**Kick-off: screw clamp for perforated welding tables**

Fabrication shops that own our perforated tables want a hand-tightened screw clamp that holds work straight down onto the table. Today they tack on brackets or use loose C-clamps, which only reach the table's rim. We plan 10,000 a year.

**Interface.** Table holes are 28 mm (+0.2/0), in a 25 mm steel plate. The clamp goes in from above, by hand. Nobody should have to reach under the table or fetch a tool.

**What it must do**
- Hold anything from thin sheet to work 300 mm high.
- Press at a point at least 120 mm clear of everything that stands on the table.
- Give 4,500 N at the work for no more than 10 N m at the handle, with an oiled thread.
- Offer at least 50 mm of screw travel, so that a part can be changed without resetting the clamp.
- Seat on faces that slope by up to 10°, without turning on the work.

**Use.** About 30 closings a shift, by welders in gloves, often on work of changing height. Spatter and grinding dust must not jam it. It is not for lifting.

**Size and mass.** No more than 2 kg. Stowed, it must fit a trolley pocket of 480 x 220 x 50 mm.

**Cost.** Works cost of EUR 25 or less, packed.

**Shop and suppliers.** We have milling, turning, presses, sheet-metal work, welding, injection moulding, grinding, broaching and heat treatment. Regular suppliers cover castings, forgings, drawn and extruded sections, wire parts, rubber, sintered parts, plating and catalogue hardware.

The designer's answer:

## What 4,500 N does at arm's length

I design for 5,000 N, about a tenth above the brief. The pressing point must clear everything on the table by 120 mm. I put the spindle 140 mm from the upright's edge, or 154 mm from its axis. A 40 mm collar on the table then still leaves 134 mm.

The upright carries 5,000 x 0.154 = 770 N m, and so does its seat in the table. This moment sizes almost everything. It can also do useful work, because a part that is tipped hard in a close hole jams there.

## Covering 300 mm without sixty turns

A fixed arm with a long spindle is the simplest layout. Even with a 5 mm pitch it needs 60 turns to cover 300 mm, too slow for 30 closings a shift. It also misses the pocket: 300 of work height, about 42 for pad and boss, a 133 handle and a 28.5 spigot make about 504 mm against 480.

So the arm slides for coarse setting and the screw only closes. The arm travels 375 mm and the screw 80 mm.

The arm could lock in notches. A 2 mm notch in the rail's edge raises its bending stress from 620 to about 680 MPa, and the notch root roughly doubles that, which is past yield. A smooth rail gripped by friction avoids this and has no steps.

## Two locks from one moment

Under load the arm's eye bears on the rail's front edge at the top and on its rear edge near the bottom, 21 mm apart. Each contact carries 5,000 x 154 / 21 = 37 kN. The eye holds if friction exceeds 21 / (2 x 154) = 0.068. Dry steel should give about twice that.

The same happens in the table. A plain spigot cocks in the 25 mm plate and needs 25 / (2 x 154) = 0.081. A ball-locking bolt would hold without relying on friction, but it adds parts, cost and gaps for spatter. A nut underneath is ruled out by the brief. The plain spigot wins.

It is 27.8 mm across and 28.5 long, so its full diameter passes the plate's lower edge despite a 1 mm lead. Hardening and the pressed-in rail may add 0.1 mm, which leaves at least 0.1 mm of play in the smallest hole.

## A rail that keeps the clamp under 2 kg

Structural steel S355 looks cheap, but over 16 mm thick it yields at 345 MPa. At the brief's own limits the moment is 4,500 x 0.14 = 630 N m. With a factor of 1.5, a 28 mm wide bar must be 21 mm thick and weighs 2.1 kg alone.

I use drawn C45, 28 x 11 mm, hardened and tempered to a yield of about 1,200 MPa. That is well above the standard's values for C45, so a trial must confirm it. Its section modulus is about 1,250 mm³, so bending gives 770,000 / 1,250 = 616 MPa. It weighs about 0.91 kg. Drawing gives the rounded edges and shallow face troughs along the whole length, so the shop saws, turns the ends and drills, then hardens the rail and grinds its lower end.

## Joining a flat rail to a round hole

Turning rail and collar from one 40 mm bar would waste most of it. The foot is therefore a separate bush of 42CrMo4, turned, hardened and ground in the bore.

The rail's end is turned to a 23.53 mm tang and pressed into a 23.5 mm bore, with a second fit of 27.83 in 27.8 in the collar. An R20 blend joins the two diameters. The tang stands on a 2 mm ledge and backs the spigot's 2.15 mm wall where the table bears. A bought spring pin, ISO 8752 6 x 40, crosses collar and rail. It is rated at 26 kN in double shear, against a pull of 5 kN. That rating is for close-fitting parts; here the pin also bends across about 9 mm of free space on each side of the rail, so the joint must be tested.

## The arm: forged, with a funnel under the eye

About 58 mm from the rail's axis the arm sees 5,000 x 0.096 = 480 N m on a modulus of roughly 690 mm³, or about 700 MPa. Ordinary ductile iron yields well below that. Milling from solid wastes metal on every piece, while 10,000 a year can carry forging dies. The arm is drop forged in 42CrMo4 with 7° of draft and a trough under the beam.

The eye is broached to 28.4 x 11.4. A forged funnel opens its lowest 3.6 mm, so the rear contact has metal below it to share the load. The boss is faced, drilled and tapped before hardening.

## Screw, ball and pad

The spindle has a 30° trapezoidal thread, 16 x 3, with a 12.5 mm core. It is not a standard size, so it needs its own tap and gauges. At a friction coefficient of 0.12 and a mean diameter of 14.5, the thread takes 5,000 x 7.25 x 0.192 = 7.0 N m. The ball adds about 0.7.

The lead angle is 3.8°, so the thread holds itself above a coefficient of 0.966 x 3 / (3.14 x 14.5) = 0.064. The ball's friction helps a little. A 5 mm pitch would need about 0.11, which leaves a freshly oiled screw little margin, and if it backs off under grinding, the work comes loose. The price of the finer pitch is 27 turns instead of 16 for the full 80 mm.

The 11.7 mm ball is turned in one piece with the spindle and passes the 13 mm nut bore, so nothing has to be formed after fitting. It presses on the floor of a steel pad, 38 mm across, which tilts 17° and stays still while the spindle turns. The pad is cold formed from C10C; only its ring groove is cut. A wire snap ring keeps it on.

## A handle that limits the force

A 120 mm cross-bar pushed with 200 N at each end gives 24 N m, or about 16 kN at the pad. That would overload the clamp. A straight handle, 133 long and 33 across, limits what a hand can apply.

Its core is hollow polypropylene with a ribbed sleeve round the knurled shank. A 1.2 mm TPE skin is moulded over it, and a welded cap closes the top. The plastic starts about 120 mm above the work, away from most of the heat.

## Building it up

1. Screw the oiled spindle down through the boss.
2. Weld the cap into the overmoulded handle and press the handle on the shank.
3. Put the ring in the pad and snap the pad on the ball.
4. Push the dry rail up through the eye. Punch its top, which raises a 1.1 mm lug that keeps the arm on.
5. Press on the foot and drive in the pin.

## Against the brief

- **Table fit from above, no tools:** met; 27.8 spigot, 0.1 mm play or more.
- **Thin sheet to 300 mm:** met; the pad reaches the table and rises to 371 mm above it.
- **120 mm clear:** met; 134 mm from the collar.
- **4,500 N:** to be tested. At 5,000 N I estimate local peaks of 1,060 MPa in the tang's blend, 1,050 in the spigot's wall and 1,140 at the eye's rear corners, against about 1,200. There is little room for overload. Anti-spatter oil in the hole may also bring friction under the 0.081 that the spigot needs; trials must cover it, and a slip would call for the ball-locking bolt.
- **10 N m:** the torque is met by calculation; at 4,500 N it is 4,500 x 7.25 x 0.192 = 6.3 N m and 0.6 at the ball, or 6.9. Reaching that force by hand is missed: an ordinary one-handed grip will give only about 60% of it, and a 5 mm pitch would make that half. The handle needs lobes or short wings that let one gloved hand reach 4,500 N; trials must set their size and show that the clamp survives the strongest hand on them, because thread and grip both bring overload nearer: 10 N m would give 4,500 x 10 / 6.9 = 6,500 N. The eye's corners would then see 1,140 x 6,500 / 5,000 = 1,480 MPa, past yield, so eye, tang and spigot need more metal, or the handle a torque limiter.
- **50 mm of screw travel:** met by calculation; 80 mm in all. On work 300 mm high, the pad can open 371 - 300 - 11 = 60 mm below the rail's soft top; a rail 30 mm shorter would allow only 30. Tightening bends the 375 mm of free rail so far that the pad rises 4,500 x 154² x 375 / (210,000 x 1,250 x 14) = 11 mm, and play in the eye and the table adds up to 2 x 0.4 x 154 / 21 + 0.4 x 154 / 25 = 8 mm. An opening of 50 mm leaves 80 - 50 = 30 mm for this, where a 60 mm screw would leave 10.
- **10° slope:** not shown at full force on high work. The pad tilts 17°, except in about the last 0.6 mm below the upper stop, where the pad meets the boss. But the bent rail leans the spindle by about 4° and play by up to 2°, which leaves 17 - 10 - 4 - 2 = 1° for the arm's own bending. That must be worked out, and the spindle's neck slimmed if it is more.
- **2 kg:** met; about 1.7 kg.
- **Pocket:** met; 452 x 196 x 40 with the arm down and the screw up. The handle's lobes or wings must still be checked against the pocket once they are sized.
- **30 closings a shift, spatter and dust:** to be tested. Fatigue at the three stress peaks isn't worked out; it must be before release, and the sections thickened if they fall short. The sliding arm serves the pace; the plain spigot leaves little to clog.
- **EUR 25:** not costed yet; the sum, with packing, is due before release. The plain spigot, drawn rail, forged arm and cold-formed pad serve it.

There are two more weak spots, which stay open. The rail's top is left soft for punching, so full force in the arm's top 11 mm of travel will mark it; a cross pin must replace the punched lug, so that the rail can be hardened to its top. Forcing the screw past its upper stop strips the pad off; it snaps back on, but a ring on the spindle must take that stop instead. The model still has the plain round handle, and I won't release it until the lobes or wings are on it.

design.py (build123d, millimetres) builds the pieces and their assembly, and ends with product, the parts list, where each made piece names the folder of its shop programs. Its other words: bodies: what moves as one, the first standing still; joins: how the copies of a body hold; joints: a tree, each at 0 in the pose drawn; holds_by: the pair that keeps a setting, or hand, or load; flexible: thin and springy; stops: copies that meet at the end of a range; order: each copy with the way it comes from, and how far; show: about six seconds of the product at work; stands: false if it is held, hung or bolted down; mounted: what a wall, door or bench holds; set: formed after fitting; part_of: the larger machine; carries: the load of its use; yearly: how many are made in a year; spec: the ratings, loads, sizes and flows of such a product; lead: screwed in along its way.

FILE: design.py
import math

from build123d import *


# Foot: its spigot fits a system 28 welding table (hole 28 +0.2, plate 25)
SPIGOT_D, SPIGOT_L, SPIGOT_LEAD = 27.8, 28.5, 1
COLLAR_D, COLLAR_H = 40, 12
FOOT_H = SPIGOT_L + COLLAR_H
EDGE = 0.5  # chamfers
LAND_D, TANG_D, LEDGE_D = 27.8, 23.5, 20  # its bore: in the collar, in the spigot, and under the rail's end
PIN_D, PIN_L, PIN_Z = 6, 40, SPIGOT_L + COLLAR_H / 2  # spring pin ISO 8752 6 x 40
PIN_WALL, PIN_LEAD, PIN_SLOT = 1.2, 1.3, 0.72

# Rail: the narrow edges lie on one circle
RAIL_W, RAIL_T, RAIL_L, RAIL_R, RAIL_EDGE = 28, 11, 450, 3, 1
FLUTE, FLUTE_R = [(9, 0), (8.2, 0.6), (6.4, 0.6), (5.6, 1.2)], 0.5  # half the stepped trough: (x, depth)
RAIL_Z = 2  # it stands on the foot's ledge
TANG_FIT, TANG_R, RUN_OUT = 0.03, 20, 5  # interference of tang and land, the blend between them, and the land's ramp
TANG_Z = SPIGOT_L - 1
LAND_Z = TANG_Z + math.sqrt(TANG_R ** 2 - (TANG_R - (LAND_D - TANG_D) / 2) ** 2)
STAKE_X, STAKE_Z, STAKE_D, STAKE_DEPTH = -11, RAIL_L - 11, 7, 1.7
LUG_R, LUG_OUT, LUG_Y = 4.4, 1.1, -0.7  # the metal that the punch pushes aside

# Arm: heights count from the forging's parting plane
THROAT = 140
REACH = THROAT + RAIL_W / 2
ARM_Z, DRAFT, CORNER_R, BLEND_R, ROOT_R = 162, 7, 1.5, 3, 1
SLOPE = math.tan(math.radians(DRAFT))
EYE_PLAY = 0.2  # a side
EYE_TOP, ARM_UNDER, RIM_TOP = 14.5, 8, 4
FUNNEL_W, FUNNEL_DEPTH, FUNNEL_DRAFT = 1.3, 6, 20
# plans of the eye: heel x, corner radius, width, x where it starts to narrow, nose x
RIM_PLAN = (-23, 10, 26, 12, 40)
CHEEK_PLANS = {0: (-20.5, 8, 22.5, 18, 40), EYE_TOP: (-18.5, 6.5, 19, 8, 20)}
NOSE_W = 13
BEAM_W = {10: 20.5, REACH - 6: 18}  # width at x
HUMP = [(11, 13), (16, 18.5), (23, 18.5)]  # (x, height)
FLANK_TOP = [(42, 13.5), (58, 9.5), (80, 7), (110, 5.2), (REACH, 3.5)]
SPINE = {24: (15, 14.8), REACH - 6: (13.5, 10.5)}  # the round back at x: width, height
TROUGH_X, TROUGH_L, TROUGH_W, TROUGH_DEPTH, TROUGH_R, TROUGH_DRAFT = 79, 110, 11, 7.5, 3.5, 10
BOSS_D, BOSS_TOP, BOSS_UNDER, BOSS_STOCK = 27, 17, 8.5, 1

THREAD_D, CORE_D, PITCH, ROOT_W, FLANK = 16, 12.5, 3, 0.96, 15
CREST_PLAY = 0.25  # as in ISO 2904
NUT_D, NUT_CORE_D, NUT_SINK_D = THREAD_D + 2 * CREST_PLAY, CORE_D + 2 * CREST_PLAY, 18
BALL_Z, BALL_D = 122, 11.7
NECK_D, NECK_TOP, NECK_R, THREAD_FROM, THREAD_TO = 8.5, 10.5, 1, 19, 118
BORE_D, PRESS = 10, 0.08  # the handle's bore, and the shank's interference before knurling
SHANK_D, SHANK_L, SHANK_LEAD = BORE_D + PRESS, 46, 1  # knurled

# Pad: heights count from its sole
PAD_D, PAD_H, PAD_RIM, PAD_DISC, PAD_R = 38, 16.5, 2.8, 4.5, 1
HUB_D, HUB_R = 21, 3
SOCKET_D, SOCKET_FLOOR, LIP_D, MOUTH_D, MOUTH_L = 12, 3.6, 13.7, 14.5, 2.5
BALL_H = SOCKET_FLOOR + BALL_D / 2
RING_D, RING_WIRE, RING_ARC, RING_H = 12.7, 1.5, 330, 11.5
GROOVE_D, GROOVE_W = 15, 1.7

# Handle: a hollow hard core under a soft skin; heights count from its lower end
HANDLE_Z, HANDLE_L, HANDLE_R = BALL_Z + 112, 133, 16.5
HANDLE_SIDE = [(11.7, 0, 0), (16.8, 21, 30), (14.1, 44, 55), (HANDLE_R, 60, 80), (HANDLE_R, 102, 500), (14.9, 132.7, 7)]  # radius, height, blend
SKIN = [(-20, 23.5), (20, 20.5), (20, 126), (-20, 121)]  # between the hard cone and the hard top: (x, height)
TONGUE = [(-13.3, 128), (-8.8, 85), (-12.7, 56), (1.5, 53), (11.2, 90), (7, 128)]  # hard: (x, height)
TONGUE_R = 2.5
FIELD_AT, FIELD_W, FIELD_H, FIELD_DEPTH = (-2.5, 15), 11, 3, 0.3  # a shallow field on the cone: (x, height)
SKIN_T, SKIN_DRAFT, CORE_DRAFT = 1.2, 1.5, 0.6
RECESS_R, RECESS_L = 9.9, BALL_Z + THREAD_TO - HANDLE_Z  # takes the thread's end, on which the handle sits
HOLLOW = [(11, 9.5), (11.5, 54), (12, 62), (12.6, 129)]  # from the floor to the cap: (radius, height)
SLEEVE_R, SLEEVE_TO = 7.7, RECESS_L + SHANK_L  # round the shank
RIBS, RIB_T = 6, 2.4  # between sleeve and shell
CAP_R, CAP_Z, CAP_WALL, CAP_SKIRT = 13.3, HOLLOW[-1][1], 1.8, 4  # the cap sits on a step in the top

# Travel and rating
HUB_SINK = HUB_R - math.sqrt(HUB_R ** 2 - (HUB_R - (HUB_D - NUT_SINK_D) / 2) ** 2)  # the pad's round shoulder enters the boss's countersink so far
SCREW_UP = ARM_Z - BOSS_UNDER - (BALL_Z - BALL_H + PAD_H) + HUB_SINK  # until the pad meets the boss
SCREW_DOWN = HANDLE_Z - ARM_Z - BOSS_TOP  # until the handle meets the boss
SLIDE_UP = RAIL_Z + STAKE_Z - math.sqrt(LUG_R ** 2 - (LUG_R - LUG_OUT + EYE_PLAY) ** 2) - ARM_Z - EYE_TOP
SLIDE_DOWN = ARM_Z - ARM_UNDER - FOOT_H
TILT = 17  # of the pad
RATED_N = 5000  # clamping force


def rail_outline(play=0):
    with BuildSketch() as outline:
        Circle(RAIL_W / 2 + play)
        Rectangle(2 * RAIL_W, RAIL_T + 2 * play, mode=Mode.INTERSECT)
        fillet([v for v in outline.vertices() if abs(v.Y) > 1], RAIL_R + play)
    return outline.sketch


def rail_section():
    half = [(x, RAIL_T / 2 - depth) for x, depth in FLUTE]
    with BuildSketch() as section:
        add(rail_outline())
        with PolarLocations(0, 2):
            Polygon(*[(-x, y) for x, y in half], *reversed(half), align=None, mode=Mode.SUBTRACT)
        fillet([v for v in section.vertices() if abs(v.X) < FLUTE[0][0] + 0.1], FLUTE_R)
    return section.sketch


def rail_waste():
    """Half of what is turned and ground off the rail's edges, at the foot's heights."""
    tang, land = (TANG_D + TANG_FIT) / 2, (LAND_D + TANG_FIT) / 2
    with BuildSketch() as waste:
        with BuildLine():
            blend = RadiusArc((tang, TANG_Z), (land, LAND_Z), TANG_R)
            Polyline(blend @ 1, (land, FOOT_H), (land + EDGE, FOOT_H + RUN_OUT), (land + EDGE, RAIL_Z), (tang - EDGE, RAIL_Z), (tang, RAIL_Z + EDGE), blend @ 0)
        make_face()
    return waste.sketch


def make_rail(staked=True):
    with BuildPart() as rail:
        extrude(rail_section(), RAIL_L)
        revolve(Pos(Z=-RAIL_Z) * (Plane.XZ * rail_waste()), Axis.Z, mode=Mode.SUBTRACT)
        with BuildSketch(Plane.XZ.shift_origin((RAIL_W / 2, 0, RAIL_L))):
            Polygon((-RAIL_EDGE, 0), (RAIL_EDGE, -2 * RAIL_EDGE), (RAIL_EDGE, 0), align=None)
        revolve(axis=Axis.Z, mode=Mode.SUBTRACT)
        with Locations(Plane.XZ.shift_origin((0, 0, PIN_Z - RAIL_Z))):
            Hole(PIN_D / 2)
        if staked:
            with Locations((LUG_R - LUG_OUT - RAIL_W / 2, LUG_Y, STAKE_Z)):
                Sphere(LUG_R)
            with Locations(Plane((STAKE_X, -RAIL_T / 2, STAKE_Z), z_dir=(0, 1, 0))):
                Cone(STAKE_D / 2, EDGE, STAKE_DEPTH, align=(Align.CENTER, Align.CENTER, Align.MIN), mode=Mode.SUBTRACT)
    return rail.part


def eye_plan(heel, heel_r, width, shoulder, nose):
    half = [(heel, -width / 2), (shoulder, -width / 2), (nose, -NOSE_W / 2)]
    with BuildSketch() as plan:
        Polygon(*half, *[(x, -y) for x, y in reversed(half)], align=None)
        fillet([v for v in plan.vertices() if v.X < nose - 1], heel_r)
    return plan.sketch


def drafted(width, *heights):
    """Half a forged section that is so wide at the parting plane."""
    return [(width / 2 - SLOPE * abs(z), z) for z in heights]


def both_sides(half):
    return [*half, *[(-u, v) for u, v in reversed(half)]]


def arm_forging():
    """The arm as forged, with stock on top of the boss."""
    with BuildPart() as beam:
        for x, width in BEAM_W.items():
            with BuildSketch(Plane.YZ.offset(x)):
                Polygon(*both_sides(drafted(width, -ARM_UNDER, 0, BOSS_D)), align=None)
        loft(ruled=True)
        with BuildSketch(Plane.XZ) as side:
            with BuildLine():
                crest = Spline(HUMP[-1], *FLANK_TOP, tangents=((1, 0), (1, -0.04)))
                Polyline(crest @ 1, (REACH, -BOSS_D), (HUMP[0][0], -BOSS_D), *HUMP)
            make_face()
            fillet(side.vertices().sort_by_distance(HUMP[1])[0], BLEND_R)
        extrude(amount=BOSS_D, both=True, mode=Mode.INTERSECT)
        fillet([e for e in beam.edges() if abs(e.center().Z) > 1 and abs(e.center().Y) > 1 and HUMP[0][0] + 1 < e.center().X < THROAT], CORNER_R)
    with BuildPart() as spine:
        for x, (width, height) in SPINE.items():
            with BuildSketch(Plane.YZ.offset(x)):
                with BuildLine():
                    sides = Polyline(*both_sides(drafted(width, height - 0.4 * width, 0)))
                    ThreePointArc(sides @ 1, (0, height), sides @ 0)
                make_face()
        loft(ruled=True)
    with BuildPart() as rim:
        extrude(eye_plan(*RIM_PLAN), RIM_TOP, taper=DRAFT)
        extrude(eye_plan(*RIM_PLAN), -ARM_UNDER, taper=DRAFT)
        levels = rim.edges().group_by(Axis.Z)
        fillet(levels[0] + levels[-1], CORNER_R)
    with BuildPart() as cheeks:
        loft([Pos(Z=z) * eye_plan(*plan) for z, plan in CHEEK_PLANS.items()])
        fillet(cheeks.edges().group_by(Axis.Z)[-1], CORNER_R)
    with BuildPart() as boss:
        top = BOSS_TOP + BOSS_STOCK
        with BuildSketch(Plane.XZ.shift_origin((REACH, 0, 0))) as half:
            Polygon((0, -BOSS_UNDER), *drafted(BOSS_D, -BOSS_UNDER, 0, top), (0, top), align=None)
            fillet([v for v in half.vertices() if v.X > 1 and v.Y > 1], BLEND_R)
            fillet([v for v in half.vertices() if v.X > 1 and v.Y < -1], CORNER_R)
        revolve(axis=Axis((REACH, 0, 0), (0, 0, 1)))
    with BuildPart() as trough:
        with BuildSketch(Plane((TROUGH_X, 0, -ARM_UNDER))):
            SlotOverall(TROUGH_L, TROUGH_W)
        extrude(amount=TROUGH_DEPTH, taper=TROUGH_DRAFT)
        fillet(trough.edges().group_by(Axis.Z)[-1], TROUGH_R)
    with BuildPart() as funnel:
        extrude(Pos(Z=-ARM_UNDER) * rail_outline(EYE_PLAY + FUNNEL_W), FUNNEL_DEPTH, taper=FUNNEL_DRAFT)
        fillet(funnel.edges().group_by(Axis.Z)[-1], CORNER_R)
    with BuildPart() as forging:
        add(spine.part)
        add(boss.part)
        fillet([e for e in forging.edges(Select.NEW) if e.center().Z > 1], BLEND_R)
        add(beam.part)
        fillet(forging.edges(Select.NEW), ROOT_R)
        add([rim.part, cheeks.part])
        add([trough.part, funnel.part], mode=Mode.SUBTRACT)
    return forging.part


def make_arm():
    with BuildPart() as arm:
        add(arm_forging())
        extrude(rail_outline(EYE_PLAY), BOSS_D, both=True, mode=Mode.SUBTRACT)
        with Locations((REACH, 0, BOSS_TOP + BOSS_STOCK)):
            Cylinder(BOSS_D / 2, 2 * BOSS_STOCK, mode=Mode.SUBTRACT)
        with Locations((REACH, 0)):
            Hole(NUT_D / 2)  # tapped for the spindle; the trapezoidal thread is drawn plain
        with Locations(Pos(REACH, 0, BOSS_TOP), Location((REACH, 0, -BOSS_UNDER), (180, 0, 0))):
            CounterSinkHole(NUT_CORE_D / 2, NUT_SINK_D / 2, counter_sink_angle=90)
    return arm.part


def spindle_section():
    """Half the spindle's section before the thread is cut."""
    end = THREAD_TO + SHANK_L
    with BuildSketch() as half:
        Polygon((0, 0), (NECK_D / 2, 0), (NECK_D / 2, NECK_TOP), (THREAD_D / 2, THREAD_FROM), (THREAD_D / 2, THREAD_TO), (SHANK_D / 2, THREAD_TO),
                (SHANK_D / 2, end - 2 * SHANK_LEAD), (SHANK_D / 2 - SHANK_LEAD, end), (0, end), align=None)
        chamfer(half.vertices().sort_by_distance((THREAD_D / 2, THREAD_TO))[0], (THREAD_D - NUT_CORE_D) / 2)
        Circle(BALL_D / 2)
        split(bisect_by=Plane.YZ)
        fillet([v for v in half.vertices() if abs(v.X - NECK_D / 2) < 0.01], NECK_R)
    return half.sketch


def make_spindle():
    root, depth = CORE_D / 2, (NUT_D - CORE_D) / 2
    mouth = ROOT_W + 2 * depth * math.tan(math.radians(FLANK))
    with BuildPart() as groove:
        with BuildLine() as turn:
            Helix(PITCH, PITCH, root)
        with BuildSketch(Plane.XZ):
            Polygon((root, -ROOT_W / 2), (root + depth, -mouth / 2), (root + depth, mouth / 2), (root, ROOT_W / 2), align=None)
        sweep(path=turn.line, is_frenet=True)
    with BuildPart() as spindle:
        revolve(Plane.XZ * spindle_section(), Axis.Z)
        for z in range(THREAD_FROM - 2 * PITCH, THREAD_TO + PITCH, PITCH):
            add(Pos(Z=z) * groove.part, mode=Mode.SUBTRACT)
    return spindle.part


def pad_section():
    """Half the pad's section as it is cold formed."""
    centre = SOCKET_FLOOR + SOCKET_D / 2
    with BuildSketch() as half:
        Polygon((0, 0), (PAD_D / 2, 0), (PAD_D / 2, PAD_RIM), (HUB_D / 2, PAD_DISC), (HUB_D / 2, PAD_H), (MOUTH_D / 2, PAD_H),
                (LIP_D / 2, PAD_H - MOUTH_L), (LIP_D / 2, RING_H + EDGE), (SOCKET_D / 2, RING_H - EDGE), (SOCKET_D / 2, centre), (0, centre), align=None)
        fillet(half.vertices().sort_by_distance((HUB_D / 2, PAD_H))[0], HUB_R)
        fillet([v for v in half.vertices() if v.X > 1 and v.Y < PAD_DISC + 1], PAD_R)
        with Locations((0, centre)):
            Circle(SOCKET_D / 2, mode=Mode.SUBTRACT)
    return half.sketch


def make_pad():
    with BuildPart() as pad:
        revolve(Plane.XZ * pad_section(), Axis.Z)
        with Locations((0, 0, RING_H)):
            Cylinder(GROOVE_D / 2, GROOVE_W, mode=Mode.SUBTRACT)
    return pad.part


def make_foot():
    with BuildPart() as foot:
        with BuildSketch(Plane.XZ) as half:
            Polygon((LEDGE_D / 2, 0), (SPIGOT_D / 2, 0), (SPIGOT_D / 2, SPIGOT_L), (COLLAR_D / 2, SPIGOT_L), (COLLAR_D / 2, FOOT_H), (LAND_D / 2, FOOT_H),
                    (LAND_D / 2, LAND_Z - EDGE), (TANG_D / 2, TANG_Z), (TANG_D / 2, RAIL_Z), (LEDGE_D / 2, RAIL_Z), align=None)
            chamfer([v for v in half.vertices() if v.X > COLLAR_D / 2 - 1 or v.Y > LAND_Z], EDGE)
            chamfer(half.vertices().sort_by_distance((SPIGOT_D / 2, 0))[0], SPIGOT_LEAD)
            fillet(half.vertices().sort_by_distance((SPIGOT_D / 2, SPIGOT_L))[0], EDGE)
        revolve(axis=Axis.Z)
        with Locations([Plane((0, side * COLLAR_D / 2, PIN_Z), z_dir=(0, side, 0)) for side in (-1, 1)]):
            CounterSinkHole(PIN_D / 2, PIN_D / 2 + EDGE, COLLAR_D / 2, counter_sink_angle=90)
    return foot.part


def handle_body(under=0):
    """The handle's outside, or the face that lies so far under it."""
    with BuildPart() as body:
        with BuildSketch(Plane.XZ) as half:
            Polygon((0, 0), *[(r - under, z) for r, z, _ in HANDLE_SIDE], (0, HANDLE_L), align=None)
            for r, z, blend in HANDLE_SIDE[1:]:
                fillet(half.vertices().sort_by_distance((r - under, z))[0], blend)
        revolve(axis=Axis.Z)
    return body.part


def skin_room():
    """All that the core leaves free for the grip."""
    with BuildPart() as room:
        with BuildSketch(Plane.XZ):
            Polygon(*SKIN, align=None)
        extrude(amount=HANDLE_R + 1, both=True, taper=-SKIN_DRAFT)
        with BuildSketch(Plane.XZ) as tongue:
            Polygon(*TONGUE, align=None)
            fillet(tongue.vertices(), TONGUE_R)
        extrude(amount=HANDLE_R + 2, both=True, taper=SKIN_DRAFT, mode=Mode.SUBTRACT)
        add(handle_body(SKIN_T), mode=Mode.SUBTRACT)
    return room.part


def hollow():
    """The room in the core, round its ribbed sleeve."""
    floor = HOLLOW[0][1]
    with BuildPart() as room:
        with BuildSketch(Plane.XZ) as half:
            Polygon((0, floor), *HOLLOW, (0, CAP_Z), align=None)
            fillet(half.vertices().sort_by_distance(HOLLOW[0])[0], ROOT_R)
        revolve(axis=Axis.Z)
        with BuildSketch(Plane.XY.offset(floor)) as sleeve:
            Circle(SLEEVE_R)
            with PolarLocations(0, RIBS // 2):
                Rectangle(2 * HANDLE_R, RIB_T)
            fillet([v for v in sleeve.vertices() if math.hypot(v.X, v.Y) < SLEEVE_R + 1], ROOT_R / 2)
        extrude(amount=SLEEVE_TO - floor, taper=CORE_DRAFT, mode=Mode.SUBTRACT)
        add(cap_seat())
    return room.part


def socket():
    """The recess and the bore that take the spindle."""
    with BuildPart() as room:
        with BuildSketch():
            Circle(RECESS_R)
        extrude(amount=RECESS_L, taper=SKIN_DRAFT)
        with BuildSketch():
            Circle(BORE_D / 2)
        extrude(amount=SLEEVE_TO)
    return room.part


def cap_seat():
    with BuildPart() as seat:
        with BuildSketch(Plane.XY.offset(CAP_Z)):
            Circle(CAP_R)
        extrude(amount=HANDLE_L + 1 - CAP_Z)
    return seat.part


def make_handle_core():
    with BuildPart() as field:
        with BuildSketch(Plane.XZ):
            with Locations(FIELD_AT):
                SlotOverall(FIELD_W, FIELD_H)
        extrude(amount=HANDLE_R + 1)
        add(handle_body(FIELD_DEPTH), mode=Mode.SUBTRACT)
    with BuildPart() as core:
        add(handle_body())
        add([skin_room(), field.part, hollow(), socket()], mode=Mode.SUBTRACT)
    return core.part


def make_grip():
    with BuildPart() as grip:
        add(handle_body())
        add(skin_room(), mode=Mode.INTERSECT)
    return grip.part


def make_handle_cap():
    mouth = HOLLOW[-1][0]
    with BuildPart() as cap:
        add(handle_body())
        add(cap_seat(), mode=Mode.INTERSECT)
        with BuildSketch(Plane.XY.offset(CAP_Z)):
            Circle(mouth)
        extrude(amount=-CAP_SKIRT, taper=CORE_DRAFT)
        with BuildSketch(Plane.XY.offset(CAP_Z - CAP_SKIRT)):
            Circle(mouth - CAP_WALL)
        extrude(amount=HANDLE_L - CAP_WALL - CAP_Z + CAP_SKIRT, taper=CORE_DRAFT, mode=Mode.SUBTRACT)
        fillet(cap.edges(Select.LAST).group_by(Axis.Z)[-1], ROOT_R)
    return cap.part


def make_spring_pin():
    with BuildPart() as pin:
        with Locations((0, 0, -PIN_L / 2)):
            Cylinder(PIN_D / 2, PIN_L)
            chamfer(pin.edges().filter_by(GeomType.CIRCLE), PIN_LEAD, PIN_WALL / 2)
            Cylinder(PIN_D / 2 - PIN_WALL, PIN_L, mode=Mode.SUBTRACT)
            Box(PIN_SLOT, PIN_D, PIN_L, align=(Align.CENTER, Align.MAX, Align.CENTER), mode=Mode.SUBTRACT)
    return pin.part


def make_snap_ring():
    with BuildPart() as ring:
        Torus(RING_D / 2, RING_WIRE / 2, major_angle=RING_ARC, align=None)
    return ring.part


if __name__ == "__main__":
    assembly = Compound(children=[
        Location((0, 0, 0)) * make_foot(),  # Foot-1
        Location((0, 0, RAIL_Z)) * make_rail(),  # Rail-1
        Location((0, -PIN_L / 2, PIN_Z), (90, 0, 0)) * make_spring_pin(),  # Spring pin-1
        Location((0, 0, ARM_Z)) * make_arm(),  # Arm-1
        Location((REACH, 0, BALL_Z)) * make_spindle(),  # Spindle-1
        Location((REACH, 0, HANDLE_Z)) * make_handle_core(),  # Handle core-1
        Location((REACH, 0, HANDLE_Z)) * make_grip(),  # Grip-1
        Location((REACH, 0, HANDLE_Z)) * make_handle_cap(),  # Handle cap-1
        Location((REACH, 0, BALL_Z - BALL_H)) * make_pad(),  # Pad-1
        Location((REACH, 0, BALL_Z - BALL_H + RING_H)) * make_snap_ring(),  # Snap ring-1
    ])

TURN_UP, TURN_DOWN = 360 * SCREW_UP / PITCH, -360 * SCREW_DOWN / PITCH
product = {
    "name": "Welding table screw clamp",
    "yearly": 10000,
    "pieces": {
        "Foot": {"folder": "foot", "material": "alloy steel 42CrMo4", "finish": "blackened steel"},
        "Rail": {"folder": "rail", "material": "steel C45", "finish": "zinc steel", "set": True},
        "Arm": {"folder": "arm", "material": "alloy steel 42CrMo4", "finish": "zinc steel",
                "threads": [{"male": False, "d": NUT_D, "pitch": PITCH, "from": [REACH, 0, BOSS_TOP], "to": [REACH, 0, -BOSS_UNDER]}]},
        "Spindle": {"folder": "spindle", "material": "alloy steel 42CrMo4", "finish": "blackened steel"},
        "Handle core": {"folder": "handle_core", "material": "PP", "finish": "#414244 plastic"},
        "Handle cap": {"folder": "handle_cap", "material": "PP", "finish": "#414244 plastic"},
        "Grip": {"folder": "grip", "material": "TPE", "finish": "#e01e14 plastic"},
        "Pad": {"folder": "pad", "material": "cold-heading steel C10C", "finish": "zinc steel"},
        "Snap ring": {"folder": "snap_ring", "material": "spring steel", "finish": "steel, oiled", "flexible": True},
        "Spring pin": {"bought": "slotted spring pin ISO 8752 6 x 40, heavy duty, 26.04 kN", "material": "spring steel", "finish": "blackened steel", "grams": 5.3},
    },
    "bodies": {
        "upright": ["Foot-1", "Rail-1", "Spring pin-1"],
        "arm": ["Arm-1"],
        "spindle": ["Spindle-1", "Handle core-1", "Grip-1", "Handle cap-1"],
        "pad": ["Pad-1", "Snap ring-1"],
    },
    "joins": [
        ["Rail-1", "Foot-1", "press"],
        ["Spring pin-1", "Foot-1", "press"],
        ["Spring pin-1", "Rail-1", "press"],
        ["Handle core-1", "Spindle-1", "press"],
        ["Grip-1", "Handle core-1", "overmould"],
        ["Handle cap-1", "Handle core-1", "weld"],  # ultrasonic; the ridge that melts is left out
        ["Snap ring-1", "Pad-1", "snap"],
    ],
    "joints": [
        {"name": "slide", "type": "slide", "on": "upright", "moves": "arm", "at": [0, 0, ARM_Z], "axis": [0, 0, 1], "range": [-SLIDE_DOWN, SLIDE_UP], "holds_by": ["Arm-1", "Rail-1"]},
        {"name": "screw", "type": "screw", "on": "arm", "moves": "spindle", "at": [REACH, 0, ARM_Z], "axis": [0, 0, 1], "pitch": PITCH, "range": [TURN_DOWN, TURN_UP]},
        {"name": "swivel", "type": "ball", "on": "spindle", "moves": "pad", "at": [REACH, 0, BALL_Z], "axis": [0, 0, 1], "range": [-TILT, TILT]},
    ],
    "stops": [
        {"joint": "slide", "at": -SLIDE_DOWN, "between": ["Arm-1", "Foot-1"]},
        {"joint": "slide", "at": SLIDE_UP, "between": ["Arm-1", "Rail-1"]},
        {"joint": "screw", "at": TURN_DOWN, "between": ["Handle core-1", "Arm-1"]},
        {"joint": "screw", "at": TURN_UP, "between": ["Pad-1", "Arm-1"]},
    ],
    "order": [
        {"put": ["Arm-1"]},
        {"put": ["Spindle-1"], "from": [0, 0, 1], "travel": 70, "lead": PITCH, "at": [REACH, 0, ARM_Z]},
        {"group": "handle", "steps": [{"put": ["Handle core-1"]}, {"put": ["Grip-1"], "from": [1, 0, 0], "travel": 40},  # the grip is moulded in place
                                      {"put": ["Handle cap-1"], "from": [0, 0, 1], "travel": 10}]},
        {"put": ["@handle"], "from": [0, 0, 1], "travel": 55},
        {"group": "pad", "steps": [{"put": ["Pad-1"]}, {"put": ["Snap ring-1"], "from": [0, 0, 1], "travel": 10}]},
        {"put": ["@pad"], "from": [0, 0, -1], "travel": 20},
        {"put": ["Rail-1"], "from": [0, 0, -1], "travel": 305},
        {"put": ["Foot-1"], "from": [0, 0, -1], "travel": 45},
        {"put": ["Spring pin-1"], "from": [0, -1, 0], "travel": 45},
    ],
    "show": [
        {"move": {"screw": 720, "slide": 140}, "seconds": 1.5},
        {"move": {"slide": -45, "swivel.tilt": 10}, "seconds": 1.5},
        {"move": {"screw": -1800, "swivel.tilt": 0}, "seconds": 3},
    ],
    "carries": [{"on": ["Pad-1"], "newtons": RATED_N, "way": [0, 0, 1]}],
    "stands": False,
    "mounted": ["Foot-1"],
    "part_of": "welding table",  # a loose accessory of it
    "spec": {
        "size": [196, 40, 452],
        "grams": 1730,
        "mates": [["Foot-1", "weld bolt 28"]],
        "work": [{"drive": "screw", "by": "hand", "out": "screw", "travel": SCREW_UP + SCREW_DOWN, "newtons": RATED_N}],
        "loads": [{"on": "Pad-1", "newtons": RATED_N, "way": [0, 0, 1], "at": [REACH, 0, BALL_Z - BALL_H]}, {"joint": "screw", "newton_metres": 10}],
    },
}
